We make robot hands for research laboratories and training centres, and sell them through dealers who show them on the counter.
We need a five-finger right hand of human form, delivered on a display stand.

1. Volume: 200 hands a year, each with its stand.
2. Movement: 19 joints, 12 of them driven independently. The thumb must swing at least 130° across the palm.
3. Size: at most 330 mm from wrist face to fingertip. The palm may be 125 mm wide and, without the thumb, 90 mm deep at its thickest.
4. Mass: 1 kg for the hand, 2.2 kg with the stand.
5. Load: 5 kg on the open palm; separately, 1 kg on the pad of every fingertip with the digits straight.
6. Speed: a free finger joint closes through 90° in 0.6 s or less.
7. If the power fails, the hand must not drop what it holds.
8. Supply: 24 V DC, at most 72 W for the motors, with CAN FD in the same cable.
9. The hand mounts on robot flanges to ISO 9409-1-40-4-M6.
10. Each fingertip reports contact force up to 20 N.
11. A dealer can exchange a damaged finger, with its drive, using hand tools.
12. The stand fits a 300 mm circle, carries a name card, and stays upright when a visitor pushes a fingertip with 5 N.
13. Use is indoors and dry.
14. Factory cost: at most 5,000 euros. We are a small precision machine shop. We will pay for small tools only, none for a piece over 100 mm long, and two fitters build every hand.

The designer's answer:

**What one kilogram on a fingertip asks**

The pad's centre lies 96 mm from the knuckle: 44 mm and 26 mm of phalanx, then 26 mm. So 9.81 N needs 0.94 N m there. The middle joint needs about 0.77 N m, because the tip joint follows it roughly one to one: 9.81 N × (52 + 26) mm. The thumb's swing axis is offset by a further 16 mm, so the same load across the thumb needs 1.10 N m there. These torques, the 0.6 s closing time and holding without power set the drives.

**Where twelve motors can go**

Motors in the fingers would keep the drive short, but a 12 mm gearmotor is 43 mm long and the first phalanx is 44 mm between axes. A forearm is no better. The hand takes about 297 mm of the allowed 330 mm, which leaves 33 mm. The motors therefore lie in the palm, and those that bend the digits pull tendons.

Each finger has two motors side by side under a base 25.8 mm wide, at a pitch of 26.5 mm. Four bases take 105.3 mm, inside a 113.2 mm palm. Motors of 16 mm would need over 128 mm, beyond the limit. A fifth pair bends the thumb, one motor swings it, and one spreads the fingers.

**Holding without power**

A brake on each motor would lengthen twelve drives in a full palm. In eleven of them a single-start worm is to do the job instead, with a friction ring, still to come, against shaking. The worm adds 29:1 to the gearhead's 37:1, or 50:1 at the thumb's swing. Its lead angle is atan(0.7/8) = 5.0°, against a friction angle of about 6° at a coefficient of 0.1. The price is an efficiency of 0.44.

- Gearhead torque: 3 mN m × 37 × 0.8 = 88.8 mN m.
- Tendon pull: 88.8 × 29 × 0.44 × 0.94 / 6.08 mm = 175 N.
- Knuckle: the smallest lever is 6.8 mm, at 90°. Less the return spring, that leaves 1.13 N m.
- Middle joint: about 1.0 N m.
- Thumb, after its extra pulleys: about 1.08 and 0.91 N m.
- Thumb swing, at 50:1: 3 mN m × 50 × 0.8 × 29 × 0.44 = 1.53 N m.

Before the friction rings' drag and the digits' own weight, all exceed their needs. With 37:1 the thumb's swing would have 1.13 N m, only 3% in hand before the thumb's own weight.

The worm is hardened 420 stainless and the wheel phosphor bronze, throated so that it bears along a line. Wheel and capstan are one piece. The worm's thrust goes into a 694 bearing. The gearhead's flatted shaft sits loose in the worm's slot and carries torque only, so the motors draw off while the worms stay in mesh.

**Tendons through moving joints**

The rope is 0.76 mm stranded tungsten, bought to break above 650 N: 2.5 times the 263 N peak pull. It winds on a drum of 15 rope diameters, but the finger has room only for pulleys with a groove of about 8. That makes tendons wear parts, and their life is open. A break drops the load, so the drivers are to count grips and stop at a number that a life test must still set. Springs straighten the finger, which saves a second set of tendons.

Short paired pins at each joint leave the middle free for tendons and wires. The first and last phalanges are acetal and run on the steel pins without bushes. The middle one holds pressed pins in 2 mm cheeks, so it is 7075 aluminium.

**Swing and spread**

The thumb stands on a hollow shaft. Its tendons rise beside the axis and its wires twist along the shaft, so 150° of swing hardly changes their length. A thrust bearing takes the 350 N of two tendons.

One motor spreads the index, ring and little fingers through a self-locking lead screw, a slider and links. A motor for each finger would add two drives to a full palm. The middle finger stays fixed.

**A thin frame with deep edges**

The frame is a 3 mm 6061 plate, because motors, gears and circuit boards fill the depth. Beside the opening for the thumb's swing motor only 20 mm of its width remains. Four loaded fingertips, on average 205 mm further out, give 39.2 N × 205 mm = 8.0 N m. A plain plate would see 8,040 × 1.5 / 45 = 268 MPa, about its yield. A 9 mm rib along each edge raises the second moment from 45 to about 1,150 mm⁴, and the stress there falls to 57 MPa. The ribs' ends see more, an estimated 150 MPa, which needs a load test.

**What deserves a tool**

All five digits share their phalanges, covers and pads, so each pattern runs at 1,000 a year. That pays for seven small moulds: three PC-ABS covers, three TPU pads and the rubber fingertip skin. The longest piece is about 60 mm. The palm, heel and back covers exceed the 100 mm limit and are needed 200 times a year, so they are sintered in PA12 and painted. This also allows a returned lip and a shelf without slides. Most metal pieces are milled or turned, and flat links are laser-cut with reamed eyes.

**Feeling and wiring**

Each fingertip has an earthed steel plate on 0.5 mm foam above seven electrodes. Their sum gives normal force and their differences shear. Hall sensors read magnets at the driven joints.

Six identical boards drive two motors each, at 6 W a motor. A distribution board gives each its own fuse. The supply lead leaves through the wrist collar in a bonded grommet. Finger wires are laced to drilled bridges before any solder joint. Aluminium plates lead the motors' heat into the frame, and a 25 mm fan moves air through the heel's slots.

**Building and exchanging**

Frame, wrist flange, thumb gearbox and spread drive come first. The fitters build each finger with its drive as a module and test it alone. Two M2 screws hold it to the frame. The fingertip load puts 9.81 × 151.5 / 8 / 2 = 93 N on each.

For service the covers come off with the digits in place. A finger leaves after its plugs, frame screws and any spread link or spring are released; the middle one goes before its neighbours. The thumb is built in place and takes longer: its tendons get their ball stops only after they are threaded through the shaft.

The wrist adapter bolts to the robot first. Four cone-point screws then draw the hand on to it, so the M6 heads need no access through the hand.

**A stand that is hard to tip**

The highest fingertip is 377 mm above the table. With about 2.1 kg on a 260 mm MDF drum, tipping takes 2.1 × 9.81 × 130 / 377 = 7.1 N, less a little for the thumb's offset. A 160 mm drum, about 0.3 kg lighter, would go over at about 3.7 N. The drum's top and wall are 10 mm thick, and it weighs about 0.6 kg. At 18 mm it would weigh almost 1 kg and bring hand and stand to 2.5 kg, 0.3 kg over the limit. A beech neck holds the same adapter as a robot would.

**Check against the brief**

- Volume: not shown. The processes suit 200 a year, but the machine hours and the two fitters' hours for each hand have to be worked out.
- Joints: met, 19 with 12 driven. Thumb swing: met, 150° against 130°.
- Size: met, about 297 mm long, 113 mm wide and 79 mm deep, against 330, 125 and 90 mm.
- Mass: missed for the hand, which comes to an estimated 1.3 kg; not shown with the stand, as about 2.1 kg of the 2.2 kg allowed rests on that estimate. The pieces' masses must be summed, friction rings included. Gears, bearings and metal gear cases are the cost of the fingertip load. For the hand I see no cheap cure: can the buyer accept 1.3 kg?
- 5 kg on the palm: to be tested, with about 1.4 mm of elastic deflection expected.
- 1 kg on each fingertip: open. The torque that bends the digits is enough without the friction rings named below, but the thumb's knuckle can spare only 1.08 − 0.94 = 0.14 N m for their drag and the digit's own weight. The frame is to be tested, and so is the thumb's swing, which has 1.53 − 1.10 = 0.43 N m for the thumb's own weight and its ring's drag.
- Speed: 0.46 s at the knuckle, 0.40 s at the middle joint and 0.42 s at the thumb's swing from no-load motor speed and without the friction rings' drag, to be tested. It needs gearheads rated for 52,000 rpm, and they are specified so. At rated torque the motor has (6 − 2.5) W / 3 mN m, or 11,100 rpm, about a fifth of that.
- Grip without power: missed, as the angle margin is about 1° and a shaken worm may creep. Each worm needs a sprung friction ring to hold it; its drag, still to be worked out, comes off the torques above. The grip is then to be tested under vibration.
- Supply: met, 12 × 6 W = 72 W, just the limit, with CAN FD in the same lead.
- Robot flange: met, with four holes for M6 screws on a 40 mm circle, a 25 mm pilot and a 6 mm dowel.
- Force sensing to 20 N: to be tested.
- Finger exchange: met for the four fingers; open for the thumb, until there is a way to fit its tendons' ball stops with a dealer's hand tools.
- Stand: met, 260 mm across against 300 mm and about 7 N to tip against 5 N, with its card.
- Indoor use: met; joints and vents are unsealed.
- Cost: not costed. Shared digits, small moulds and printed covers serve it. Quotes must settle it.

One more weak spot: worm tooth pressure is an estimated 400 MPa at rated load and 495 MPa at peak, so peak torque is for short grips. The 50:1 gearhead brings the thumb's swing to 400 × √(50/37) = 465 MPa at rated load, so its rated torque is for short grips too. Its peak current is held to 1.5 × 37 / 50 = 1.11 times the rated one, so that its worm bears no more than the others. How fast the wheels wear at these pressures has still to be worked out and tested.

The model that follows doesn't have the friction rings yet. They hold up its release, and so do the open sums and tests, the fitting of the thumb's ball stops, the costing and the buyer's answer on the hand's mass.

design.py (build123d, millimetres) builds the pieces and their assembly, and ends with product, the parts list, where each made piece names the folder of its shop programs. Its other words: bodies: what moves as one, the first standing still; joins: how the copies of a body hold; joints: a tree, each at 0 in the pose drawn; stops: copies that meet at the end of a range; loops: pins that close a linkage; couples: gears, screws, belts and cables; springs: their two ends; cables: drawn only; order: each copy with the way it comes from, and how far; show: about six seconds of the product at work; yearly: how many are made in a year; spec: the ratings, loads, sizes and flows of such a product; drives: what moves each axis; tools: tool points with their payload; harnesses: wires and cables with their ends, holds and runs, cut to length; tolerances: datums, sizes and fits that matter, by piece. Part 1 of 4:

FILE: design.py
import math
from bisect import bisect
from collections import defaultdict, namedtuple
from functools import cache
from itertools import accumulate

from build123d import *


# Stand
DRUM_D, DRUM_H = 260, 44
DRUM_WALL, DRUM_TOP = 10, 10
NECK_D, NECK_FOOT_D, NECK_H, NECK_FLARE = 58, 104, 36, 26
CARD_W, CARD_H, CARD_FOOT, CARD_T, CARD_BEND_R, CARD_LEAN = 94, 36, 18, 1, 1.5, 12
CARD_AT, CARD_TURN = (-12, -104), -2
CARD_TAPER = 12  # of the foot

# Wrist. The hand's frame: z from the wrist face, x toward the thumb, y toward the back
COLLAR_D, COLLAR_H, COLLAR_STEP = 56, 6, 3.6
SPIGOT_D, FLANGE_H, BOARD_POST = 49, 10, 3
BOLT_CIRCLE, PILOT_D, PILOT_H, WRIST_DOWEL_D = 40, 25, 3, 6  # tool side of ISO 9409-1-40-4-M6
ADAPTER_D, ADAPTER_H, ADAPTER_BORE, BOLT_SUNK, BOSS_D, BOSS_H = 53, 10, 14, 6.5, 20, 8
CONE_SCREWS, CONE_SCREW_Z, CONE_SCREW_L, CONE_TIP, CONE_SEAT_D, CONE_DRAW = (0, 60, 120, 180), 3, 10, 0.2, 3.4, 0.3
CABLE_ANGLE, CABLE_Z, GROMMET_D = 25, 3.7, 4.6
FOOT_SCREWS = [(s * x, y) for s in (-1, 1) for x, y in ((15, -6.5), (5.5, -13.5))]
HUB_SCREWS = [(-20, 4), (21, 2.5)]

# Palm
PALM_HALF, PALM_FRONT, PALM_BACK, SEAM_Y, SEAM_Z, COVER_WALL = 56.6, -24.3, 31.5, 5, 85, 1.7
RIB_H, RIB_PITCH, HEEL_RIB_PITCH, HEEL_POINTS, RIM_W, EAR_H = 0.7, 3.5, 2.8, 30, 1.1, 6
SIDE_BAND, BLEND_RISE, SEAM_RISE, PALM_EDGE_R = 11, 14, 7, 1.2
GRIP_FIELD = [(-50, 90, 6), (50.5, 90), (50.5, 157), (40, 166.8), (19.5, 166.8), (18.5, 174), (2, 174), (1.5, 166.3), (-22.5, 166.3), (-23, 150.4), (-44, 150.4), (-50, 143.5)]
PALM_EDGE = [(PALM_HALF, 161), (51, 161), (41.5, 168.5, 3), (23, 168.5, 1), (21, 177.5, 3), (-0.5, 177.5, 3), (-1, 167.5, 1), (-25, 167.5, 3),
             (-25.5, 153.5, 1), (-45, 153.5, 3), (-53, 145), (-PALM_HALF, 145)]
RECESS_X, RECESS_TOP, RECESS_SIDE, RECESS_FLOOR = 11.5, 119, 112.5, -20.5
RECESS_WALL, RECESS_PEGS, RECESS_PEG_HOLE, SHELF_EDGE = 1.5, [(16, 93), (25, 107.5)], 3, -19.5
PALM_SCREWS = [(35, 135), (-2, 147), (-39, 122.5), (3, 98)]
THENAR_SCREW, WRIST_SCREW = (44, 71), (0, 14)
VENT_X, VENT_ROWS = -1, [(27, 12), (30.5, 16), (34, 13)]  # height, length of each of two slots
# Heel of the hand: z, little-finger side, thumb side, front, ball of the thumb, fullness on each side
HEEL_ROWS = [(6, -28, 28, -28.4, 0, 2.25, 2.25), (13, -28.6, 30, -28.6, 0, 2.25, 2.25), (21, -32, 39, -28.8, 1.5, 2.5, 2.5), (30, -40, 48, -29, 5, 3, 2.8),
             (40, -50, 53, -29.2, 11, 3.8, 3), (52, -56, 56, -29.6, 16.5, 5, 3.2), (64, -PALM_HALF, PALM_HALF, -30, 18.5, 6, 3.2), (90, -PALM_HALF, PALM_HALF, -30, 18.5, 6.5, 3.3)]
# Back of the hand: z, little-finger side, thumb side, back, fullness
BACK_ROWS = [(6, -28, 28, 28.4, 2), (13, -28.6, 30, 28.6, 2.1), (21, -32, 39, 29, 2.6), (30, -40, 48, 30, 3.4), (40, -50, 53, 31, 4.6), (52, -56, 56, PALM_BACK, 6),
             (64, -PALM_HALF, PALM_HALF, PALM_BACK, 6.5), (140, -PALM_HALF, PALM_HALF, PALM_BACK, 6.5), (155, -56, PALM_HALF, 31, 6), (166, -51, 56, 29.5, 4.5),
             (175, -35, 52, 27, 3.5), (183, -17, 42, 22.5, 3), (191, 4, 27, 14, 2.5)]
BACK_POSTS = [(47, 78), (-40, 55), (24, 27)]

# Frame
FRAME_FRONT, FRAME_BACK, FOOT_BACK, FOOT_TOP, FRAME_RIB = -17, -14, -2, 20, 9
COVER_HEAD = FRAME_FRONT - 3.2  # where the heads of the covers' screws bear
FAN_AT, FAN_SIZE, FAN_T, FAN_HOLES = (0, 33), 25, 6, 20
SIXTH_DRIVER_AT, SIXTH_DRIVER_POST = (38, 76.2), 13

# Fingers. A link's frame: origin on its joint, z along it, y toward its back
FINGER_Y, PITCH = -2.5, 26.5
ROOTS = {"index": (1.5 * PITCH, 179), "middle": (PITCH / 2, 188), "ring": (-PITCH / 2, 179), "little": (-1.5 * PITCH, 164)}
PROXIMAL, MIDDLE, DISTAL = 44, 26, 38.5
SPREAD_DROP, SPREAD, SPREAD_MOST, TIP_REST, FLEXION = 17, 15, 16.5, -9, 90
HOLLOW, INNER, FORK, OUTER, TIP_OUTER = 3.2, 5.2, 5.3, 8.3, 7.6  # half widths of the hollow, the inner cheeks and the forks
PIN_SEAT_D, PIN_JOURNAL_D, DOWEL_D, PRESS, RUN = 4.5, 6, 2.01, 0.02, 0.03  # seats H7/r6
PEG_PRESS, SLIDE, BOND = 0.09, 0.01, 0.02  # interference of pegs; play of shafts in bearings, and of seats with retaining compound
TIGHT_DOWEL, SLIP_DOWEL = 2, 2.02  # the holes that grip and that locate an oversize dowel
ACETAL_DOWEL, ACETAL_DOWEL_BAND = 1.95, "H9"  # the hole that keeps its grip on that dowel in warm acetal
PULLEY_R, TENDON_D = 3.4, 0.76  # the largest pulleys that the finger has room for
MAGNET_D, MAGNET_H = 2.5, 1
AXIS_PULLEYS = [(-3, -3.4), (3.9, -3.4)]  # trap the PIP tendon at the MCP axis
MCP_ANCHOR, PIP_ANCHOR = (-7.6, 6.7), (-6.8, 5.3)
EYE_D, EYE_T, EYE_REACH, CRIMP_D, CRIMP_L, STOP_D = 4, 1, 4.6, 1.5, 3, 2.4  # the tendons' end fittings
MCP_SPRING_ARM, MCP_SPRING_ANGLE, LINK_ARM, ARM_ANGLE = 6.5, 55, 5.5, 45
MCP_SPRING_END, PIP_SPRING_END, DIP_SPRING_END = (4.6, 39), (5, 26), (2.6, 27)
# Extension springs of music wire; lengths are over the hooks' centre lines, and no hook is stressed above 1100 MPa
SPRINGS = {"MCP spring": dict(wire=0.8, outer=5.8, active_coils=28, free_length=32.2),
           "PIP spring": dict(wire=0.55, outer=4.1, active_coils=27, free_length=21.8),
           "DIP spring": dict(wire=0.4, outer=3.5, active_coils=36, free_length=20.6),
           "Index spread spring": dict(wire=0.7, outer=5.2, active_coils=20, free_length=23),
           "Little spread spring": dict(wire=0.8, outer=5.2, active_coils=33, free_length=35.4)}
LINK_T, LINK_EYE_R, TIP_ARM_ANGLE, TIP_FLEXION = 1, 2, 70, 86
SHELL_WALL, PHALANX_FRONT, PAD_RIM = 1.1, -7, -4.2
PROXIMAL_SCREWS = [(x, z) for z in (17, 26.5) for x in (-5.2, 5.2)]
MIDDLE_SCREWS, DISTAL_SCREWS = [(-5.9, 12.5), (5.9, 12.5)], [(-5.9, 11), (5.9, 11)]
PROXIMAL_SEAT, MIDDLE_SEAT, DISTAL_SEAT = 3.5, 0.5, 1  # where the covers' bosses bear
PROXIMAL_HEAD, MIDDLE_HEAD, DISTAL_HEAD = -8.3, -7.8, -7.2  # where the screw heads bear
TIP_FRONT, THIN_BOARD, HALL_CAPACITOR = -5, 0.8, 5.2
WIRE_WINDOWS, WINDOW_BACKS, JOINT_BOARD_PEGS, TIP_PEGS, PEG_D = (12, 21.75), (1, 1.75), (7.7, 35.5), [(-4, 16.7), (0, 33)], 1.5
LACE_D, LACE_PITCH, LACE_BRIDGE, KNOT_D, TAPE_W, TAPE_T = 1.3, 2.4, 2, 4, 0.8, 0.2
LACINGS = {"Fine lacing": 1.3, "Lacing": 1.5, "Sleeve lacing": 2.1}  # the bundle that each tie goes round
ROOT_TIE, SWIVEL_TIE, WALL_TIE, WINDOW_TIE_X, TIP_TIE_Z, TIP_FLOOR = (2.6, -8.6), (0.7, -7.9), (0.8, 30.2), -4.6, 11, -1.2  # where the wires are laced
# Finger covers: z, half width, back, corner radius
PROXIMAL_ROWS = [(-10, 10.5, 9.9, 6), (18, 10.7, 10.3, 6.3), (53, 10.5, 9.7, 6)]
MIDDLE_ROWS = [(0, 10.1, 9.7, 6), (13, 10, 9.6, 6), (27, 9.8, 9.2, 6)]
# Nail cover: z, half width, back, fullness
DISTAL_ROWS = [(-9, 10, 9.3, 4.5), (4, 10, 9.2, 4.5), (16, 9.7, 8.8, 4), (26, 9.4, 8.3, 3.6), (DISTAL, 9.2, 8, 3.4)]

# Twin tendon drive, in the finger's frame
MODULE, WHEEL_TEETH, WORM_PITCH_D, WHEEL_W, PRESSURE_ANGLE = 0.7, 29, 8, 4.8, 20
GEARHEADS = {"Gearmotor": 37, "Swing gearmotor": 50, "Spread gearmotor": 21}
WORM_LEAD = math.pi * MODULE
LEAD_ANGLE = math.degrees(math.atan(MODULE / WORM_PITCH_D))
CENTRES = (MODULE * WHEEL_TEETH + WORM_PITCH_D) / 2
BACKLASH = 0.06
WORM_START, WORM_FOOT, WORM_FROM, WORM_TO, WORM_SHOULDER, WORM_JOURNAL, WORM_END = -12, -8, -4.2, 5.8, 11, 14.1, 17.2  # from the mesh
WORM_SHANK_D, WORM_FLOAT, BEARING_PLATE = 5.8, 0.2, 5
WORM_BEARING, FOOT_BEARING = (4, 11, 4), (5, 9, 3)  # a 694 holds the worm along its axis, an MR95 floats at the motor's end
MOTOR_D, MOTOR_L, MOTOR_FACE, MOTOR_PILOT, MOTOR_SCREW_R, MOTOR_SHAFT_D, MOTOR_SHAFT_L, MOTOR_WALL = 12, 43, -14.5, 6, 4.75, 3, 6.5, 1.7
TANG_T, TANG_L, TANG_PLAY, TANG_SLOT, SCREW_SLANT = 2, 4.5, 0.08, 4.3, 60  # the gearhead's two-flat shaft drives a slot in the worm
MOTOR_X, WHEEL_Y, WHEEL_Z = 6.2, -0.1, -36.5
WORM_Y = WHEEL_Y + CENTRES
CAPSTAN_D, CAPSTAN_FLANGE_D, CAPSTAN_FLANGE, CAPSTAN_HUB_D, AXLE_D, END_PLAY = 15 * TENDON_D, 14.5, 0.65, 6, 4, 0.05
WIND_R, WIND_PITCH = (CAPSTAN_D + TENDON_D) / 2, 0.8
BASE_HALF, GEAR_HALF, GEAR_FRONT, GEAR_ROOF = 12.9, 8.9, -8, WHEEL_Z + 11.5
BASE_FRONT, BASE_BACK, BASE_END = FRAME_BACK - FINGER_Y, WORM_Y + 8.3, -55.5
PLATE_HALF, GEAR_BACK, BRACKET_BACK, BRACKET_TOP, BRACKET_END = 5.3, WORM_Y + 6.3, WORM_Y + 8.8, -27, -78
LID_TOP = WHEEL_Z + WORM_SHOULDER + WORM_BEARING[2]
LID_SCREWS, BASE_SCREWS, THUMB_BASE_SCREWS = [(10.9, WORM_Y - 6.5), (-10.9, WORM_Y + 6.5)], [(-8, -47.5), (8, -47.5)], [(10.9, -31.5), (-10.9, -31.5), (10.9, -41.5)]
LID_DOWELS = [(-x, y) for x, y in LID_SCREWS]
ROLLER_D, ROLLER_L, ROLLER_FRONT, ROLLER_BACK = 8, 4, -9.1, -1
ROLLER_PINS = [(-4.45, -20.3), (4.45, -20.3)]
POST_BACK, POST_R, LEG_T = 1.5, 3.6, 2.5
DRIVER_W, DRIVER_L, DRIVER_T, DRIVER_SCREWS, DRIVER_THREAD = 24, 58, 1.2, (4, 46), 4

# Spread
KNUCKLE_FLOOR, CRANK_T, CRANK_HUB_R, LUG_R = (-13.2, -10.8), 3, 4.3, 2.5
# Lugs of the knuckles' cranks: radius, and angle from straight down toward the little finger's side. The links stand square to them
LUGS = {"index": {"link": (17, 75), "spring": (16, 45)}, "middle": {"lock": (11, 0)}, "ring": {"link": (17, -75), "tie": (16, 0)}, "little": {"tie": (8.8, 0), "spring": (15, 20)}}
SPRING_ANCHORS, SPREAD_SPRING_Y = {"index": (49.5, 136.5), "little": (1.5, 132)}, -19.8
SPREAD_LINK, SPREAD_LINK_T, SLIDER_PIN, SLIDER_HALF, SLIDER_H = 36, 1.5, 4, 7, 9
GUIDE_RODS, ROD_D, ROD_L, BUSH_R, BUSH_L = [(-7, 3.5), (7, 3.5)], 3, 40, 2.7, 14
SCREW_X, SCREW_Y, SCREW_LEAD, SPREAD_MOTOR_Z, THRUST_Z, SCREW_TOP = PITCH / 2, -7.8, 0.7, 100, 111, 131
BLOCK_HALF, BLOCK_SCREW = 10, 7.8
CRANK_FRONT = FRAME_BACK - 0.1 - CRANK_T
ANGLE_BOARD, ANGLE_BOARD_HOLE, SPREAD_SENSOR_AT = (-3, -5.5, 13, 2.5), (10, -2.7), (3, 122)

# Thumb
THUMB_X, THUMB_Y, THUMB_Z, THUMB_OFFSET, THUMB_TURN, THUMB_RANGE = 26, -33.5, 103, 16, 54, 150
THUMB_HOME = 15  # the range starts this far from the palm's plane, where the bent thumb clears the palm cover
SWIVEL_R, SWIVEL_BASE, SWIVEL_UNDER = 10.5, 10.6, 17.5
# With the thumb opposed, its MCP tendon rises behind the shaft's axis and its PIP tendon in front of it, so that they never cross.
# Each pair of pulleys keeps one slack tendon in its groove, and a guard pin the other
SWIVEL_PULLEYS, SWIVEL_GUARD = {"mcp": (-2.9, -14.5), "pip": (3.8, -11.6)}, (-4.5, -19.1)
IDLERS, IDLER_GUARD = {"mcp": (THUMB_Y + PULLEY_R + 0.75, 52.6), "pip": (THUMB_Y + PULLEY_R - 0.75, 45.6)}, (-30.4, 40.7)
THUMB_WHEEL_Z, THUMB_DRIVE_Z, THUMB_WORM_X = 68, 48, 24
THUMB_WORM_Y = THUMB_Y + CENTRES
HOUSING_X0, HOUSING_X1 = 13.3, THUMB_WORM_X + WORM_SHOULDER
HOUSING_BOTTOM, DECK_UNDER, DECK_TOP, ROOF_UNDER, HOUSING_TOP, HOUSING_NOSE = 38.8, 57, 61.5, 78.7, 82.5, 8.3
SHAFT_D, SHAFT_BORE, SHAFT_BOTTOM, SHAFT_GRIP, WHEEL_SCREW_Z, SWIVEL_SCREW_Z = 8, 5.9, 58, 8.5, 73.2, 90.3
THUMB_BEARING, THUMB_THRUST = (8, 12, 3.5), (8, 16, 5)  # MR128 and F8-16M
HOUSING_SCREWS, HOUSING_FLANK_Y, THUMB_SENSOR_Z = [(23.7, 79.3), (18, 58), (18, 47.5)], THUMB_Y + 7, 77.5
HOUSING_TIE = (THUMB_Y, 54)
CLAMP_Z, CLAMP_OFFSET, CLAMP_HEAD, CLAMP_SLIT = 90.8, 6.3, 3, 1  # the swivel is slit behind its shaft, and a screw draws it shut
CAP_SCREWS, CAP_DOWELS = [(-1.3, -8.8), (-1.3, 8.8)], [(-1.3, -12.3), (-1.3, 12.3)]  # from the worm's axis

X, Y, Z = Vector(1, 0, 0), Vector(0, 1, 0), Vector(0, 0, 1)
ON_FLOOR = (Align.CENTER, Align.CENTER, Align.MIN)
HANGING = (Align.CENTER, Align.CENTER, Align.MAX)


def sin(angle):
    return math.sin(math.radians(angle))


def cos(angle):
    return math.cos(math.radians(angle))


def arm(radius, angle, z=0):
    """(y, z) of a pin at that radius from a joint at z, turned from the link's direction toward its back."""
    return radius * sin(angle), z + radius * cos(angle)


def lug(finger, use, lean=0):
    """(x, z) of a lug of a knuckle's crank, from the finger's root, when the finger leans toward +x."""
    radius, angle = LUGS[finger][use]
    return -radius * sin(angle + lean), -SPREAD_DROP - radius * cos(angle + lean)


def crank_pin(finger, use, lean):
    """The same in the hand's frame."""
    return tuple(a + b for a, b in zip(ROOTS[finger], lug(finger, use, lean)))


def slider_height(spread):
    x, z = crank_pin("index", "link", spread)
    return z - math.sqrt(SPREAD_LINK**2 - (x - SCREW_X - SLIDER_PIN) ** 2)


def little_spread(spread):
    """The little finger's angle that the tie link gives."""
    (x, z), (x0, z0), crank = crank_pin("ring", "tie", -spread), ROOTS["little"], LUGS["little"]["tie"][0]
    across, down = x - x0, z0 - SPREAD_DROP - z
    far = math.hypot(across, down)
    return math.degrees(math.atan2(across, down) - math.acos((far**2 + crank**2 - TIE_LINK**2) / (2 * far * crank)))


SPRING_PIN, SHORT_ARM_PIN = arm(MCP_SPRING_ARM, MCP_SPRING_ANGLE), arm(LINK_ARM, ARM_ANGLE)
LINK_ROOT, LINK_TIP, DIP_SPRING_PIN = arm(LINK_ARM, ARM_ANGLE, PROXIMAL), arm(LINK_ARM, TIP_REST - TIP_ARM_ANGLE), arm(LINK_ARM, ARM_ANGLE, MIDDLE)
TIP_LINK = math.dist(SHORT_ARM_PIN, arm(LINK_ARM, -TIP_ARM_ANGLE, MIDDLE))
TIE_LINK = math.dist(crank_pin("ring", "tie", 0), crank_pin("little", "tie", 0))
LEAN = {"index": SPREAD, "middle": 0, "ring": -SPREAD, "little": -little_spread(SPREAD)}
# The two pins that each spring is hooked over
HOOKED = {"MCP spring": (SPRING_PIN, MCP_SPRING_END), "PIP spring": (SHORT_ARM_PIN, PIP_SPRING_END), "DIP spring": (arm(LINK_ARM, ARM_ANGLE + TIP_REST), DIP_SPRING_END),
          **{f"{finger.title()} spread spring": (crank_pin(finger, "spring", LEAN[finger]), anchor) for finger, anchor in SPRING_ANCHORS.items()}}
WRIST_BOLTS = [(BOLT_CIRCLE / 2 * cos(a), BOLT_CIRCLE / 2 * sin(a)) for a in (45, 135, 225, 315)]
WRIST_DOWEL = (0, BOLT_CIRCLE / 2)


# ---------------------------------------------------------------- sketch planes, outlines and holes

def side(x=0):
    """Sketch in (y, z); extrudes toward +x."""
    return Plane.YZ.offset(x)


def front(y=0):
    """Sketch in (x, z); extrudes toward the palm side, -y."""
    return Plane.XZ.offset(-y)


def level(z=0):
    return Plane.XY.offset(z)


def closed(corners):
    """A face from corners (start, middle or None, end): arcs joined by straight lines."""
    edges = []
    for (a, m, b), (following, _, _) in zip(corners, corners[1:] + corners[:1]):
        if m is not None:
            edges.append(Edge.make_three_point_arc(a, m, b))
        if (following - b).length > 1e-6:
            edges.append(Edge.make_line(b, following))
    return Face(Wire(edges))


def outline(*points):
    """A polygon through (u, v), or (u, v, radius) for a rounded corner."""
    corners = []
    for before, here, after in zip(points[-1:] + points[:-1], points, points[1:] + points[:1]):
        p = Vector(*here[:2])
        if len(here) == 2 or not here[2]:
            corners.append((p, None, p))
            continue
        u, v = (Vector(*before[:2]) - p).normalized(), (Vector(*after[:2]) - p).normalized()
        half = math.acos(u.dot(v)) / 2
        leg = here[2] / math.tan(half)
        corners.append((p + u * leg, p + (u + v).normalized() * (here[2] / math.sin(half) - here[2]), p + v * leg))
    return closed(corners)


def window(u0, v0, u1, v1, r=0):
    return outline((u0, v0, r), (u1, v0, r), (u1, v1, r), (u0, v1, r))


def hull(*circles):
    """A belt round circles (u, v, radius), given anticlockwise."""
    pairs = zip(circles, circles[1:] + circles[:1])
    normals = [math.atan2(b[1] - a[1], b[0] - a[0]) - math.acos((a[2] - b[2]) / math.dist(a[:2], b[:2])) for a, b in pairs]
    corners = []
    for (u, v, r), start, end in zip(circles, normals[-1:] + normals[:-1], normals):
        a, m, b = (Vector(u + r * math.cos(t), v + r * math.sin(t)) for t in (start, start + (end - start) % math.tau / 2, end))
        corners.append((a, m if r else None, b))
    return closed(corners)


def pin_track(radius, start, end, z=0):
    """The 3 mm track in which a 2 mm pin swings round a joint; its end at start is the pin's stop."""
    half = 1.55
    short = math.copysign(math.degrees((half - DOWEL_D / 2) / radius), end - start)
    a, b = start + short, end
    spot = lambda r, angle: Vector(*arm(r, angle, z))
    along = lambda angle: Vector(cos(angle), -sin(angle)) * math.copysign(half, short)
    inner, outer = radius - half, radius + half
    return closed([(spot(inner, a), spot(inner, (a + b) / 2), spot(inner, b)), (spot(inner, b), spot(radius, b) + along(b), spot(outer, b)),
                   (spot(outer, b), spot(outer, (a + b) / 2), spot(outer, a)), (spot(outer, a), spot(radius, a) - along(a), spot(inner, a))])


# kind: drill, ream, tap, flat (a flat-bottomed recess) or seat (a flat-bottomed fit); mouth: diameter of a 90 degree countersink
Bore = namedtuple("Bore", "kind d at way depth through mouth", defaults=(True, 0))
COARSE = {1.6: 0.35, 2: 0.4, 2.5: 0.45, 3: 0.5, 4: 0.7, 6: 1}
SINK_M2 = 4.6


def pilot_depth(hole):
    return hole.depth + 1.5 * COARSE[hole.d] + 0.1


def bores(holes):
    """What the holes take away."""
    cutters = []
    for h in holes:
        r = h.d / 2
        points = [(0, 0), (h.mouth / 2, 0), (r, h.mouth / 2 - r)] if h.mouth else [(0, 0), (r, 0)]
        points.append((r, h.depth))
        if h.kind == "tap" and not h.through:
            core = r - COARSE[h.d] / 2
            points += [(core, h.depth), (core, pilot_depth(h)), (0, pilot_depth(h) + core * 0.36)]
        elif h.kind == "ream" and not h.through:
            core = r - 0.075
            points += [(core, h.depth), (core, h.depth + 0.6), (0, h.depth + 0.6 + core * 0.36)]
        else:
            points.append((0, h.depth + 0.6 * r * (h.kind == "drill" and not h.through)))
        half = Face(Wire.make_polygon([(u, 0, v) for u, v in points]))
        cutters.append(Plane(h.at, z_dir=h.way).location * Solid.revolve(half, 360, Axis.Z))
    return cutters


def drill(holes):
    """Cuts the holes into the part that is being built."""
    if holes:
        add(bores(holes), mode=Mode.SUBTRACT)


def motor_holes(at, way, across, depth):
    """Pilot bore and two face-screw holes of a 12 mm gearhead."""
    at = Vector(at)
    return [Bore("ream", MOTOR_PILOT, at, way, depth), *(Bore("drill", 1.7, at + across * s * MOTOR_SCREW_R, way, depth) for s in (-1, 1))]


def lacing_holes(at, way, across, wall):
    """Two holes, and between them the bridge that a bundle of wires is laced to; in a thick wall the knot is sunk."""
    sunk = round(wall - LACE_BRIDGE, 3)
    return [*(Bore("drill", LACE_D, Vector(at) + way * sunk + across * s * LACE_PITCH / 2, way, LACE_BRIDGE) for s in (-1, 1)), *[Bore("flat", KNOT_D, at, way, sunk, False)] * (sunk > 0)]


def foot_holes(mesh, axis, across, mouth=WORM_FOOT):
    """Seat of a worm's floating bearing and the gearhead's pilot, bored in line; the face screws' heads lie under the bearing."""
    _, outside, width = FOOT_BEARING
    at, wall = (lambda along: Vector(mesh) + axis * along), MOTOR_FACE + MOTOR_WALL
    return [Bore("seat", outside, at(mouth), -axis, mouth - WORM_FOOT + width, False, outside + 0.6), Bore("flat", outside - 1.5, at(WORM_FOOT), -axis, width + 0.3, False),
            Bore("ream", MOTOR_PILOT, at(WORM_FOOT), -axis, WORM_FOOT - MOTOR_FACE),
            *(h for out in (across * MOTOR_SCREW_R, across * -MOTOR_SCREW_R)
              for h in (Bore("flat", 3.2, at(mouth) + out, -axis, mouth - wall, False), Bore("drill", 1.7, at(MOTOR_FACE) + out, axis, MOTOR_WALL)))]


# ---------------------------------------------------------------- lofted skins

def ease(t):
    t = min(max(t, 0), 1)
    return t * t * (3 - 2 * t)


def between(rows, at):
    """The row at that place, on curves through the given rows that never overshoot them."""
    rates = [[(v - u) / (b[0] - a[0]) for u, v in zip(a, b)] for a, b in zip(rows, rows[1:])]
    slopes = [rates[0], *([2 * p * q / (p + q) if p * q > 0 else 0 for p, q in zip(a, b)] for a, b in zip(rates, rates[1:])), rates[-1]]
    k = min(max(bisect([r[0] for r in rows], at) - 1, 0), len(rows) - 2)
    h = rows[k + 1][0] - rows[k][0]
    t = (at - rows[k][0]) / h
    return [(1 + 2 * t) * (1 - t) ** 2 * a + t * (1 - t) ** 2 * h * p + t * t * (3 - 2 * t) * b + t * t * (t - 1) * h * q
            for a, b, p, q in zip(rows[k], rows[k + 1], slopes[k], slopes[k + 1])]


def spaced(points, count):
    """count + 1 points at even steps along a line through the given ones."""
    run = [0, *accumulate(math.dist(a, b) for a, b in zip(points, points[1:]))]
    spots = [(bisect(run, s := run[-1] * k / count) - 1, s) for k in range(1, count)]
    inner = [Vector(points[i]) + (Vector(points[i + 1]) - Vector(points[i])) * ((s - run[i]) / (run[i + 1] - run[i])) for i, s in spots]
    return [Vector(points[0]), *inner, Vector(points[-1])]


def arch(z, x0, x1, rim, top, fullness, draft):
    """A section that rises from the rim to the top; fullness 2 is an ellipse, 6 nearly square."""
    half, lean, count = (x1 - x0) / 2, (top - rim) * sin(draft), 16
    rise = [abs(sin(t / 2)) ** (2 / fullness) if 0 < t < 360 else 0 for t in range(361)]
    points = spaced([((x0 + x1) / 2 + (half - lean * r) * math.copysign(abs(cos(t / 2)) ** (2 / fullness), cos(t / 2)), rim + (top - rim) * r, z) for t, r in enumerate(rise)], count)
    ways = [Vector(-lean, way * (top - rim), 0).normalized() * (points[1] - points[0]).length for way in (1, -1)]
    return Wire([Edge.make_spline(points, ways, parameters=list(range(count + 1)), scale=False), Edge.make_line(points[-1], points[0])])


def vault(rows, rim, count, draft=0):
    """A smooth solid along z through rows (z, x0, x1, top, fullness), lofted at even steps."""
    run = [0, *accumulate(math.hypot(b[0] - a[0], max(abs(v - u) for u, v in zip(a[1:4], b[1:4]))) for a, b in zip(rows, rows[1:]))]
    even = [between([(s, *r) for s, r in zip(run, rows)], run[-1] * k / count)[1:] for k in range(count + 1)]
    return Solid.make_loft([arch(z, x0, x1, rim, top, fullness, draft) for z, x0, x1, top, fullness in even])


@cache
def back_body(wall=0):
    """The back of the hand, or with a wall the room inside it."""
    rows = []
    for k, (z, x0, x1, top, fullness) in enumerate(BACK_ROWS):
        a, b = BACK_ROWS[max(k - 1, 0)], BACK_ROWS[min(k + 1, len(BACK_ROWS) - 1)]
        thick = [wall * math.hypot(1, (b[i] - a[i]) / (b[0] - a[0])) for i in (1, 2, 3)]
        rows.append((z - wall * (k in (0, len(BACK_ROWS) - 1)), x0 + thick[0], x1 - thick[1], top - thick[2], fullness))
    return vault(rows, SEAM_Y - wall / 2, 54 if wall else 36)


@cache
def nail_body(wall=0):
    """The fingertip's cover, closed by a dome, or with a wall the room inside it."""
    rows = [(z, wall - half, half - wall, top - wall, fullness) for z, half, top, fullness in DISTAL_ROWS]
    rows[0] = (rows[0][0] - wall, *rows[0][1:])
    _, _, half, top, fullness = rows.pop()
    dome = 7
    for angle in (0, 15, 30, 45, 60, 72, 82):
        rows.append((DISTAL - dome + (dome - wall) * sin(angle), -half * cos(angle), half * cos(angle), TIP_FRONT + (top - TIP_FRONT) * cos(angle) ** 0.6, fullness))
    return vault(rows, TIP_FRONT - 0.5 - wall / 2, 24, 1.5)


def finger_body(rows, wall=0):
    """A finger cover's drafted, round-backed body, or with a wall the room inside it."""
    sections, low = [], -12 - wall
    for k, (z, half, top, r) in enumerate(rows):
        wide, narrow = half - wall - low * sin(1), half - wall - top * sin(1)
        shape = outline((wide, low), (narrow, top - wall, r - wall), (-narrow, top - wall, r - wall), (-wide, low))
        sections.append(Pos(0, 0, z + (k - 1) * wall) * shape.outer_wire())
    return Solid.make_loft(sections)


def seam_drop(x):
    """How far the seam between the palm panels falls toward the little finger's side."""
    return 9 * max((5 - x) / (5 + PALM_HALF), 0) ** 3


@cache
def heel_line(z):
    """Points round the heel of the hand at that height, from the thumb side to the little finger's."""
    _, x0, x1, face, ball, little, thumb = between(HEEL_ROWS, z)
    points = []
    for t in range(181):
        fullness = thumb if t < 90 else little
        x = (x0 + x1) / 2 + (x1 - x0) / 2 * math.copysign(abs(cos(t)) ** (2 / fullness), cos(t))
        roll = (5 - 2.5 * ease(x / 20)) * ease((z - SEAM_Z + seam_drop(x) + 11) / 14)
        depth = SEAM_Y - face + ball * ease((x + 10) / 34) - roll
        points.append((x, SEAM_Y - depth * (abs(sin(t)) ** (2 / fullness) if 0 < t < 180 else 0), z))
    return spaced(points, HEEL_POINTS)


def ribbed(p):
    """1 where the heel has its ribs, falling to 0 in the smooth bands down both sides and in the blend under the ball of the thumb."""
    band_edge = -2 - SIDE_BAND * ease(-p.X / 30)
    return ease((band_edge - p.Y) / 5) * ease((p.Z - 19 - BLEND_RISE * ease((p.X - 15) / 35)) / 3)


def heel_section(z, depth=0, droop=0, groove=False):
    """The line that lies depth under the heel's skin. It droops with the seam, and a groove runs out where the ribs end."""
    points = []
    for i in range(HEEL_POINTS + 1):
        whole, part = divmod(z - droop * seam_drop(heel_line(round(z))[i].X), 1)
        low, high, end = heel_line(whole), heel_line(whole + 1), i in (0, HEEL_POINTS)
        inward = (-Y if i == 0 else Y if end else (low[i + 1] - low[i - 1]).normalized()).cross(Z)
        p = low[i] + (high[i] - low[i]) * part
        sunk = depth * (ribbed(p) if groove else 1)
        points.append(p + inward * sunk * math.hypot(1, (high[i] - low[i]).dot(inward)) + Y * (0.3 + sunk / 2) * end)
    return Wire([Edge.make_spline(points, parameters=list(range(len(points)))), Edge.make_line(points[-1], points[0])])


def heel_body():
    """The heel of the hand with the ball of the thumb: a smooth neck under grip ribs."""
    neck, sections = 20, []
    for z in (SEAM_Z - 3.2 - k * HEEL_RIB_PITCH for k in reversed(range(22))):
        sections += [heel_section(z + dz, depth, (z - neck) / (SEAM_Z - neck), True) for dz, depth in ((-0.65, 0), (0, RIB_H), (0.65, 0))]
    ribs = Solid.make_loft([heel_section(neck), *sections, heel_section(SEAM_Z + 0.8, droop=1), heel_section(SEAM_Z + SEAM_RISE + 1)], ruled=True)
    return ribs.fuse(Solid.make_loft([heel_section(z) for z in range(COLLAR_H, neck + 1, 2)]), glue=True)


def heel_room(wall):
    return Solid.make_loft([heel_section(z, wall) for z in range(COLLAR_H - 2, SEAM_Z + 4, 4)])


def band(height, z0, z1, x0=-62, x1=62):
    """The strip between two copies of the curve z = height(x), raised by z0 and z1."""
    xs = [x0 + (x1 - x0) * k / 12 for k in range(13)]
    low, high = ([Vector(x, height(x) + z) for x in xs] for z in (z0, z1))
    return Face(Wire([Edge.make_spline(low), Edge.make_line(low[-1], high[-1]), Edge.make_spline(high[::-1]), Edge.make_line(high[0], low[0])]))


def seam_band(z0, z1):
    return band(lambda x: SEAM_Z - seam_drop(x), z0, z1)


def heel_shoulder(gap=0):
    """Beyond the thumb the seam sweeps up."""
    low, high = SEAM_Z + gap - 0.2, SEAM_Z + gap + SEAM_RISE
    return outline((40, low - 1), (63, low - 1), (63, high), (53, high, 5), (45, low, 8), (40, low))


# ---------------------------------------------------------------- covers of the palm

def palm_plan(inset=0):
    half, face = PALM_HALF - inset, PALM_FRONT + inset
    return outline((-half, SEAM_Y + inset), (-half, face, 9.5 - inset), (half, face, 6 - inset), (half, SEAM_Y + inset))


def thumb_recess(grow=0):
    return outline((RECESS_X - grow, 60), (70, 60), (70, RECESS_SIDE + grow), (44, RECESS_SIDE + grow, 6), (35, RECESS_TOP + grow, 14), (RECESS_X - grow, RECESS_TOP + grow, 14 + grow))


def grip_field(inset=0):
    with BuildSketch(mode=Mode.PRIVATE) as field:
        add(outline(*GRIP_FIELD))
        add(thumb_recess(2), mode=Mode.SUBTRACT)
        if inset:
            offset(amount=-inset)
    return field.sketch


def make_palm_cover():
    edge = [(-60, 60), (60, 60), (60, PALM_EDGE[0][1]), *PALM_EDGE[1:-1], (-60, PALM_EDGE[-1][1])]
    with BuildPart() as cover:
        with BuildSketch(level(70)):
            add(palm_plan())
        extrude(amount=110)
        with BuildPart(mode=Mode.INTERSECT) as stepped:  # the stepped edge under the fingers is rounded toward the palm
            with BuildSketch(front(SEAM_Y)):
                add(outline(*edge))
            extrude(amount=SEAM_Y - PALM_FRONT)
            fillet(stepped.faces().sort_by(Axis.Y)[0].edges(), PALM_EDGE_R)
        with BuildPart(mode=Mode.SUBTRACT):  # the room, with a returned lip under the stepped edge
            with BuildSketch(front(SEAM_Y + 2)):
                add(outline(*edge))
                offset(amount=-COVER_WALL)
            extrude(amount=40)
            with BuildSketch(front(SEAM_Y + 2)):
                add(window(-60, 60, 60, 190))
            extrude(amount=SEAM_Y + 2 - CRANK_FRONT + 1)
            with BuildSketch(level(60)):
                add(palm_plan(COVER_WALL))
            extrude(amount=130, mode=Mode.INTERSECT)
            with BuildSketch(front(RECESS_FLOOR)):  # the rim that bears on the recess plate
                add(thumb_recess(RECESS_WALL))
            extrude(amount=10, mode=Mode.SUBTRACT)
        with BuildPart():  # grip ribs, which dip toward the little finger
            for y, half in ((PALM_FRONT + 0.6, 1.7), (PALM_FRONT - RIB_H, 0.8)):
                with BuildSketch(front(y)):
                    add(band(lambda x: 95 - 2.5 * ease(-x / 36), -half, half))
            rib = loft(ruled=True)
            add([Pos(0, 0, k * RIB_PITCH) * rib for k in range(1, 23)])
            with BuildSketch(front(PALM_FRONT + 1)):
                add(grip_field(RIM_W / 2))
            extrude(amount=3, mode=Mode.INTERSECT)
        with BuildSketch(front(PALM_FRONT + 0.9)):  # raised rim round the ribs
            add(grip_field())
            add(grip_field(RIM_W), mode=Mode.SUBTRACT)
        extrude(amount=1 + RIB_H)
        with BuildSketch(side(-PALM_HALF)):  # ear beside the little finger
            z = PALM_EDGE[-1][1]
            add(outline((-7, z), (SEAM_Y, z), (SEAM_Y, z + EAR_H), (2, z + EAR_H, 2)))
        extrude(amount=COVER_WALL)
        with BuildSketch(front(RECESS_FLOOR)):
            add(thumb_recess())
        extrude(amount=10, mode=Mode.SUBTRACT)
        with BuildSketch(front(FRAME_FRONT)):  # screw bosses
            with Locations(*PALM_SCREWS):
                Circle(2.8)
        extrude(amount=FRAME_FRONT - PALM_FRONT - 0.5)
        drill([h for x, z in PALM_SCREWS for h in (Bore("flat", 3.6, (x, COVER_HEAD, z), -Y, 8), Bore("drill", 2, (x, FRAME_FRONT, z), -Y, 4))])
        with BuildSketch(front(SEAM_Y + 1)):
            add(seam_band(-30, 0.3))
            add(heel_shoulder(0.3))
        extrude(amount=40, mode=Mode.SUBTRACT)
    return cover.part


def make_recess_plate():
    """The floor of the thumb's recess. It stays behind the thumb when the palm cover is drawn off."""
    end = PALM_HALF - COVER_WALL - 0.9
    with BuildPart() as plate:
        with BuildSketch(front(RECESS_FLOOR + RECESS_WALL)):
            add(thumb_recess(RECESS_WALL))
            add(window(0, SEAM_Z + 0.3, end, 130), mode=Mode.INTERSECT)
            add(heel_shoulder(0.3), mode=Mode.SUBTRACT)
        extrude(amount=RECESS_WALL)
        with BuildSketch(front(FRAME_FRONT)):  # the rail reaches behind the heel cover's shelf
            add(window(RECESS_X, SEAM_Z - COVER_WALL, end - 3, SEAM_Z + 2.5))
        extrude(amount=FRAME_FRONT - SHELF_EDGE - 0.25)
        for radius, reach in ((2.5, 0), (RECESS_PEG_HOLE / 2 - 0.1, 2.5)):
            with BuildSketch(front(FRAME_FRONT + reach)):
                with Locations(*RECESS_PEGS):
                    Circle(radius)
            extrude(amount=FRAME_FRONT + reach - RECESS_FLOOR - RECESS_WALL)
    return plate.part


def make_heel_cover():
    wall = COVER_WALL + 0.3
    with BuildPart() as cover:
        add(heel_body())
        split(bisect_by=front(SEAM_Y))
        with BuildPart(mode=Mode.SUBTRACT):  # the room, under a shelf and round two screw bosses
            add(heel_room(wall))
            with BuildSketch(front(SEAM_Y + 3)):
                add(seam_band(-COVER_WALL, 30))
            extrude(amount=60, mode=Mode.SUBTRACT)
            with BuildSketch(front(FRAME_FRONT)):
                with Locations(THENAR_SCREW):
                    Circle(2.9)
                with Locations(WRIST_SCREW):
                    Circle(3.7)
            extrude(amount=35, mode=Mode.SUBTRACT)
        with BuildSketch(front(SEAM_Y + 3)):
            add(seam_band(0, 30))
            add(heel_shoulder(), mode=Mode.SUBTRACT)
        extrude(amount=60, mode=Mode.SUBTRACT)
        with BuildSketch(level(74.1)):  # the shelf opens for the frame and the thumb's thrust bearing
            half = PALM_HALF - wall - 0.6
            add(outline((-half, 10), (-half, -10), (-53.3, SHELF_EDGE), (52.8, SHELF_EDGE), (half, -6), (half, 10)))
            add(hull(*((THUMB_X, y, THUMB_THRUST[1] / 2 + 0.4) for y in (THUMB_Y, -15))))
        extrude(amount=20, mode=Mode.SUBTRACT)
        with Locations((THUMB_X, THUMB_Y, THUMB_WHEEL_Z)):  # relief for the thumb's wheel
            Cylinder(WHEEL_R + 0.5, WHEEL_W + 1.2, mode=Mode.SUBTRACT)
        with BuildSketch(front(-22)):  # vent
            for z, length in VENT_ROWS:
                with Locations(*((VENT_X + s * (length / 2 + 1), z) for s in (-1, 1))):
                    SlotOverall(length, 1.6)
        extrude(amount=20, mode=Mode.SUBTRACT)
        drill([h for (x, z), head, shank in ((THENAR_SCREW, 3.5, 1.9), (WRIST_SCREW, 5.2, 2.9))
               for h in (Bore("flat", head, (x, COVER_HEAD, z), -Y, 30), Bore("drill", shank, (x, FRAME_FRONT, z), -Y, 4))])
    return cover.part


def make_back_shell():
    with BuildPart() as shell:
        add(back_body())
        add(back_body(COVER_WALL), mode=Mode.SUBTRACT)
        with BuildPart():  # posts that reach the frame
            with BuildSketch(front(PALM_BACK)):
                with Locations(*BACK_POSTS):
                    Circle(3)
            extrude(amount=PALM_BACK - SEAM_Y - 2)
            add(back_body(COVER_WALL / 2), mode=Mode.INTERSECT)
        with BuildSketch(front(SEAM_Y + 2)):
            with Locations(*BACK_POSTS):
                Circle(3)
        extrude(amount=SEAM_Y + 2 - FRAME_BACK)
        drill([Bore("drill", 1.7, (x, FRAME_BACK, z), Y, 8) for x, z in BACK_POSTS])
        with BuildSketch(level(SEAM_Z + SEAM_RISE + 1)):  # locating lips
            inside = PALM_HALF - COVER_WALL - 0.2
            for s in (-1, 1):
                add(outline(*((s * (inside + u), SEAM_Y + v) for u, v in ((0, -2), (0, 0.4), (1, 0.4), (1, 3), (-1.1, 3), (-1.1, -2)))))
        extrude(amount=47)
        with BuildSketch(side()):  # the rim steps back behind the knuckles
            add(outline((0, 163), (SEAM_Y, 163), (9, 170), (9, 200), (0, 200)))
        extrude(amount=60, mode=Mode.SUBTRACT)
        with BuildSketch(side(-60)):
            add(outline((0, 147), (SEAM_Y, 147), (9, 153), (9, 200), (0, 200)))
        extrude(amount=60, mode=Mode.SUBTRACT)
    return shell.part


# ---------------------------------------------------------------- covers and pads of the fingers

MCP_LOBE, PIP_LOBE, DIP_LOBE, LOBE_GAP = 8.5, 7.7, 7.6, 0.4


def proximal_shell_side():
    with BuildSketch(side()) as profile:
        add(outline((12, 2), (0, 0), (0.1 - MCP_LOBE, 0), (0.1 - MCP_LOBE, MCP_ANCHOR[1] + 0.5, 2), (-7, 8.6), (PAD_RIM + 0.2, 11.8), (PAD_RIM + 0.2, 31.2), (-6.6, 34.1), arm(PIP_LOBE - 0.1, -110, PROXIMAL), (0, PROXIMAL + 1.5), (12, PROXIMAL + 0.8)))
        Circle(MCP_LOBE)
        with Locations((0, PROXIMAL)):
            Circle(PIP_LOBE)
    return profile.sketch


def middle_shell_side():
    start, end = PIP_LOBE + LOBE_GAP, MIDDLE - DIP_LOBE - LOBE_GAP
    with BuildSketch(side()) as profile:
        add(outline((12, 1.6), (0.5, 1.2), (0.5, start - 0.1), (PAD_RIM + 0.2, start + 0.5), (PAD_RIM + 0.2, end - 0.5), (0.5, end + 0.1), (0.5, MIDDLE - 0.5), (12, MIDDLE - 0.9)))
        Circle(start, mode=Mode.SUBTRACT)
        with Locations((0, MIDDLE)):
            Circle(MIDDLE - end, mode=Mode.SUBTRACT)
    return profile.sketch


def distal_shell_side():
    with BuildSketch(side()) as profile:
        add(outline((12, 1.5), (TIP_FRONT, 0), (TIP_FRONT, DISTAL + 2), (12, DISTAL + 2)))
        Circle(DIP_LOBE)
        add(window(-12, -12, TIP_FRONT + 0.1, DISTAL + 4), mode=Mode.SUBTRACT)
    return profile.sketch


def shell_bosses(screws, seat, clip, joined):
    """Drafted bosses for the pad's screws, with their pilot holes; joined ones have a rib to the side wall."""
    with BuildPart() as bosses:
        for x, z in screws:
            with Locations(Plane((x, seat, z), z_dir=Y)):
                Cone(1.5, 1.7, 12 - seat, align=ON_FLOOR)
            if joined:
                for y, width in ((seat + 0.5, 0.7), (12, 0.95)):
                    with BuildSketch(front(y)):
                        with Locations((x + math.copysign(2.5, x), z)):
                            Rectangle(5, width)
                loft()
        add(clip, mode=Mode.INTERSECT)
        drill([Bore("drill", 1.25, (x, seat, z), Y, 4.8 + joined) for x, z in screws])
    return bosses.part


def shell_bodies(which):
    """Outer body, room, side profile and bosses of a finger cover."""
    body, profile, screws, seat = {"proximal": (lambda wall: finger_body(PROXIMAL_ROWS, wall), proximal_shell_side, PROXIMAL_SCREWS, PROXIMAL_SEAT),
                                   "middle": (lambda wall: finger_body(MIDDLE_ROWS, wall), middle_shell_side, MIDDLE_SCREWS, MIDDLE_SEAT),
                                   "distal": (nail_body, distal_shell_side, DISTAL_SCREWS, DISTAL_SEAT)}[which]
    return body(0), body(SHELL_WALL), profile(), shell_bosses(screws, seat, body(SHELL_WALL / 2), which != "proximal")


def finger_shell(which):
    outer, room, profile, bosses = shell_bodies(which)
    with BuildPart() as shell:
        add(outer)
        add(room, mode=Mode.SUBTRACT)
        add(bosses)
        extrude(profile, amount=15, both=True, mode=Mode.INTERSECT)
    return shell.part


def make_proximal_shell():
    return finger_shell("proximal")


def make_middle_shell():
    return finger_shell("middle")


def make_distal_shell():
    return finger_shell("distal")


# Pads: from z, to z, half width, face, rim, half width of the channel for the phalanx, bevel of the skirt
PADS = {"proximal": (9, 34, 9.5, -10, PAD_RIM, 7.1, 3), "middle": (7.6, 17.8, 9.5, -9.7, PAD_RIM, INNER + 0.1, 0.8), "distal": (7.4, 14.6, 9.3, -9, TIP_FRONT, 0, 0.2)}


def pad_side(which):
    z0, z1, _, face, rim, _, bevel = PADS[which]
    land = PHALANX_FRONT - 1.5
    return [(rim, z0 + bevel), (PHALANX_FRONT, z0), (land, z0 + 0.05), (face - 0.5, z0 + 0.9), (face - 0.5, z1 - 0.9), (land, z1 - 0.05), (PHALANX_FRONT, z1), (rim, z1 - bevel)]


def finger_pad(which, screws, head):
    z0, z1, half, face, rim, channel, _ = PADS[which]
    section = lambda inset: outline((inset - half, -3), (inset - half + 0.5, face + inset, 4.2 - inset), (half - inset - 0.5, face + inset, 4.2 - inset), (half - inset, -3))
    ribs = round((z1 - z0) / 2.5)
    with BuildPart() as pad:
        with BuildSketch(level(z0)):
            add(section(0))
        extrude(amount=z1 - z0)
        with BuildSketch(*(level(z0 + (z1 - z0) * k / ribs) for k in range(1, ribs))):  # grooves
            add(window(-12, -12, 12, PHALANX_FRONT + 0.4))
            add(section(0.45), mode=Mode.SUBTRACT)
        extrude(amount=0.4, both=True, mode=Mode.SUBTRACT)
        with BuildSketch(side()):
            add(outline(*pad_side(which)))
        extrude(amount=12, both=True, mode=Mode.INTERSECT)
        if channel:
            with BuildSketch(level(z0)):
                add(window(-channel, PHALANX_FRONT, channel, 0))
            extrude(amount=z1 - z0, mode=Mode.SUBTRACT)
        if which == "proximal":
            with BuildSketch(front()):  # notch over the PIP tendon
                add(hull((0, z1 - 1.7, 2.4), (0, 40, 3.5)))
            extrude(amount=12, mode=Mode.SUBTRACT)
        if which == "distal":
            add(tongue_recess(), mode=Mode.SUBTRACT)
        drill([h for x, z in screws for h in (Bore("flat", 3.3, (x, head, z), -Y, 4), Bore("drill", 1.8, (x, head, z), Y, 6))])
    return pad.part


def make_proximal_pad():
    return finger_pad("proximal", PROXIMAL_SCREWS, PROXIMAL_HEAD)


def make_middle_pad():
    return finger_pad("middle", MIDDLE_SCREWS, MIDDLE_HEAD)


def make_distal_pad():
    return finger_pad("distal", DISTAL_SCREWS, DISTAL_HEAD)


TONGUE_HALF, TONGUE_END = 3, 11.5
TIP_BOARD = [(s * x, z, r) for s in (1, -1) for x, z, r in [(TONGUE_HALF, TONGUE_END, 0.5), (TONGUE_HALF, 15, 1), (5.8, 15, 0.5), (5.8, 35.2, 4.6)][::s]]


def tongue_recess():
    """Room for the tactile board's tongue, which the pad holds down."""
    with BuildPart(mode=Mode.PRIVATE) as recess:
        with BuildSketch(front(TIP_FRONT)):
            add(window(-TONGUE_HALF - 0.4, TONGUE_END - 0.3, TONGUE_HALF + 0.4, 16))
        extrude(amount=THIN_BOARD - 0.1)
    return recess.part


# The fingertip's skin is bonded to a stiff, earthed plate, the moving side of seven capacitors. The plate floats on a foam dielectric that takes all
# of the load, 0.15 mm at 20 N, and the skin's skirt hangs free. The plate's window half uncovers four electrodes, so that shear unbalances them.
# A stud of the carbon-filled skin presses on the board's earth pad
CUSHION_T, LOAD_PLATE_T, SKIN_T, SKIRT_GAP, SKIRT_PLAY, STUD_D, STUD_PRESS, POINT_D = 0.5, 0.8, 1, 0.5, 0.3, 1.2, 0.25, 2.5

SHEAR_AT, TOUCH_POINTS, SKIN_CONTACT = (0, 25), [(-2.4, 31.2), (2.4, 31.2), (0, 18.2)], (3.4, 17.6)
STUD_HOLE, SHEAR_WINDOW, PLATE_INSET = (*SKIN_CONTACT, 2), (*SHEAR_AT, 3.8), 0.4
BOARD_FACE, SKIN_RIM = TIP_FRONT - THIN_BOARD, TIP_FRONT - SKIRT_GAP


def tip_plan(inset, start=15.3):
    """The outline of the tactile board's head, drawn in by inset."""
    half, end, r = (size - inset for size in TIP_BOARD[3])
    return outline((-half, start, 0.6), (half, start, 0.6), (half, end, r), (-half, end, r))


def tip_layer(thickness, holes):
    with BuildPart() as layer:
        extrude(tip_plan(PLATE_INSET), amount=thickness)
        drill([Bore("drill", d, (x, y, 0), Z, thickness) for x, y, d in holes])
    return layer.part


def make_tip_cushion():
    """Microcellular urethane, with adhesive on both faces."""
    return tip_layer(CUSHION_T, [STUD_HOLE])


def make_load_plate():
    return tip_layer(LOAD_PLATE_T, [STUD_HOLE, SHEAR_WINDOW])


def skin_recess():
    """Room round the tactile board and the cushion, and the load plate's seat."""
    with BuildPart() as recess:
        with BuildSketch(front(SKIN_RIM)):
            add(tip_plan(-SKIRT_PLAY, 10))
        extrude(amount=SKIN_RIM - BOARD_FACE + CUSHION_T)
        with BuildSketch(front(BOARD_FACE - CUSHION_T)):
            add(tip_plan(PLATE_INSET - 0.05, 10))
        extrude(amount=LOAD_PLATE_T)
        with BuildSketch(front(BOARD_FACE + STUD_PRESS)):
            with Locations(SKIN_CONTACT):
                Circle(STUD_D / 2)
        extrude(amount=3, mode=Mode.SUBTRACT)
    return recess.part


def make_tip_skin():
    with BuildPart() as skin:
        with BuildSketch(front(SKIN_RIM)):
            add(outline((-7.2, 10), (7.2, 10), (7, 36.5, 5.7), (-7, 36.5, 5.7)))
        extrude(amount=SKIN_RIM - BOARD_FACE + CUSHION_T + LOAD_PLATE_T + SKIN_T)
        fillet(skin.faces().sort_by(Axis.Y)[0].edges().sort_by(Axis.Z)[1:], 1.9)
        split(bisect_by=level(PADS["distal"][1] + SKIRT_PLAY))
        add(skin_recess(), mode=Mode.SUBTRACT)
    return skin.part


# ---------------------------------------------------------------- stand

DRUM_HOLES = [Bore("flat", 6.6, (x, y, DRUM_H - DRUM_TOP), Z, DRUM_TOP + 0.5) for x, y in WRIST_BOLTS]
NECK_SEAT, NECK_TOP = NECK_H - ADAPTER_H, NECK_H - 0.2  # the wrist adapter is bolted into the neck as on to a robot
NECK_POCKETS = [Bore("flat", d + 0.5, (0, 0, NECK_TOP), -Z, NECK_TOP - floor, False) for d, floor in ((ADAPTER_D, NECK_SEAT), (PILOT_D, NECK_SEAT - PILOT_H - 0.5))]
NECK_HOLES = [Bore("drill", 6.6, (x, y, 0), Z, NECK_SEAT) for x, y in (*WRIST_BOLTS, WRIST_DOWEL)]
NECK_PROFILE = [(NECK_FOOT_D / 2, 0), (NECK_FOOT_D / 2, 1.2), (NECK_D / 2, 5, NECK_FLARE), (NECK_D / 2, NECK_TOP - 0.6), (NECK_D / 2 - 0.6, NECK_TOP)]


def make_stand_drum(holes=DRUM_HOLES):
    with BuildPart() as drum:
        Cylinder(DRUM_D / 2, DRUM_H, align=ON_FLOOR)
        Cylinder(DRUM_D / 2 - DRUM_WALL, DRUM_H - DRUM_TOP, align=ON_FLOOR, mode=Mode.SUBTRACT)
        drill(holes)
    return drum.part


def turned(profile, holes=()):
    """A turned piece from its outline (radius, z), from the bottom up."""
    with BuildPart() as piece:
        with BuildSketch(Plane.XZ):
            add(outline((0, profile[0][1]), *profile, (0, profile[-1][1])))
        revolve(axis=Axis.Z)
        drill(holes)
    return piece.part


def make_stand_neck():
    return turned(NECK_PROFILE, NECK_POCKETS + NECK_HOLES)


def make_name_card():
    """A plate that leans back over its foot; the origin lies under the bend."""
    outer, up, out = CARD_BEND_R + CARD_T, Vector(sin(CARD_LEAN), cos(CARD_LEAN)), Vector(-cos(CARD_LEAN), sin(CARD_LEAN))
    centre, foot, slant = Vector(0, outer), Vector(CARD_FOOT, 0), Vector(-cos(45), -sin(45))
    corner = lambda p: (p, None, p)
    with BuildPart() as card:
        with BuildSketch(side()):
            add(closed([corner(foot), (Vector(0, 0), centre + slant * outer, centre + out * outer), corner(centre + out * outer + up * CARD_H), corner(centre + out * CARD_BEND_R + up * CARD_H),
                        (centre + out * CARD_BEND_R, centre + slant * CARD_BEND_R, Vector(0, CARD_T)), corner(foot + Vector(0, CARD_T))]))
        extrude(amount=CARD_W / 2, both=True)
        with BuildSketch():
            for s in (-1, 1):
                add(outline((s * CARD_W / 2, 1), (s * CARD_W / 2, CARD_FOOT), (s * (CARD_W / 2 - CARD_TAPER), CARD_FOOT)))
        extrude(amount=CARD_T, mode=Mode.SUBTRACT)
    return card.part


# ---------------------------------------------------------------- skeleton of a digit

def cross_holes(spots, half, d=TIGHT_DOWEL, entry=1, kind="ream"):
    """Reamed or drilled in line through both cheeks, from the side of entry."""
    return [Bore(kind, d, (entry * half, y, z), X * -entry, 2 * half, mouth=d + 0.2) for y, z in spots]


def knuckle_cheek(root):
    """Side profile of the cheeks that carry the MCP pins, the two pulleys and the spring pin."""
    with BuildSketch() as cheek:
        add(hull((-4.6, root, 0), (4.1, root, 0), (*SPRING_PIN, 2), (0, 0, 4.2), (*AXIS_PULLEYS[0], 2)))
        add(outline((-9, KNUCKLE_FLOOR[1]), (-2.2, KNUCKLE_FLOOR[1], 1.6), (-2.2, -5.4, 1.6), (-3.9, -5.4), (-9, -0.3)), mode=Mode.SUBTRACT)  # the bent finger's anchor ears lie here
    return cheek.sketch


KNUCKLE_FRONT, KNUCKLE_BACK = BASE_FRONT - 0.1 - CRANK_T, POST_BACK + 0.1 + LEG_T


def knuckle_holes(finger):
    entry = -1 if finger == "ring" else 1
    kinds = {"link": ("tap", 2), "tie": ("tap", 2), "spring": ("ream", TIGHT_DOWEL), "lock": ("drill", 2.05)}
    return [*cross_holes([(0, 0)], INNER, PIN_SEAT_D, entry), *cross_holes([*AXIS_PULLEYS, SPRING_PIN], INNER, entry=entry),
            *lacing_holes((-INNER, *ROOT_TIE), X, Z, INNER - HOLLOW),
            Bore("ream", PIN_JOURNAL_D, (0, KNUCKLE_FRONT, -SPREAD_DROP), Y, KNUCKLE_BACK - KNUCKLE_FRONT, mouth=PIN_JOURNAL_D + 0.2),
            *(Bore(*kinds[use], front(KNUCKLE_FRONT).from_local_coords(lug(finger, use)), Y, CRANK_T + 0.1) for use in LUGS[finger])]


def knuckle(finger, drilled=True):
    """The middle finger doesn't spread: its crank is clamped against its base."""
    under, floor = KNUCKLE_FLOOR
    hub = (0, -SPREAD_DROP, CRANK_HUB_R)
    leg = hull((INNER, floor, 0), (-INNER, floor, 0), hub)
    with BuildPart() as part:
        with BuildSketch(side()):
            add(knuckle_cheek(under))
            add(window(KNUCKLE_FRONT, under, KNUCKLE_BACK, floor))
        extrude(amount=INNER, both=True)
        with BuildSketch(front(KNUCKLE_BACK)):
            add(leg)
        extrude(amount=LEG_T)
        with BuildSketch(front(KNUCKLE_FRONT)):  # the crank, with its hollow corners rounded
            add(leg)
            for use in LUGS[finger]:
                add(hull((0, -SPREAD_DROP, CRANK_HUB_R - 0.6), (*lug(finger, use), LUG_R)))
            offset(amount=2.1)
            offset(amount=-2.1)
        extrude(amount=-CRANK_T - 0.1 * (finger == "middle"))
        with BuildSketch(level(floor)):
            add(window(-HOLLOW, -8, HOLLOW, 8))
        extrude(amount=20, mode=Mode.SUBTRACT)
        with BuildSketch(level(floor)):  # tendon way
            add(window(-2.1, -9.9, 2.1, 1, 1.6))
        extrude(amount=under - floor, mode=Mode.SUBTRACT)
        drill(knuckle_holes(finger) if drilled else ())
    return part.part


def make_index_knuckle():
    return knuckle("index")


def make_middle_knuckle():
    return knuckle("middle")


def make_ring_knuckle():
    return knuckle("ring")


def make_little_knuckle():
    return knuckle("little")


SWIVEL_Z, SWIVEL_MOUTH = THUMB_Z - SWIVEL_UNDER, (0, SWIVEL_UNDER, -THUMB_OFFSET)
CLAMP_AT = (THUMB_Z - CLAMP_Z, -THUMB_OFFSET - CLAMP_OFFSET)
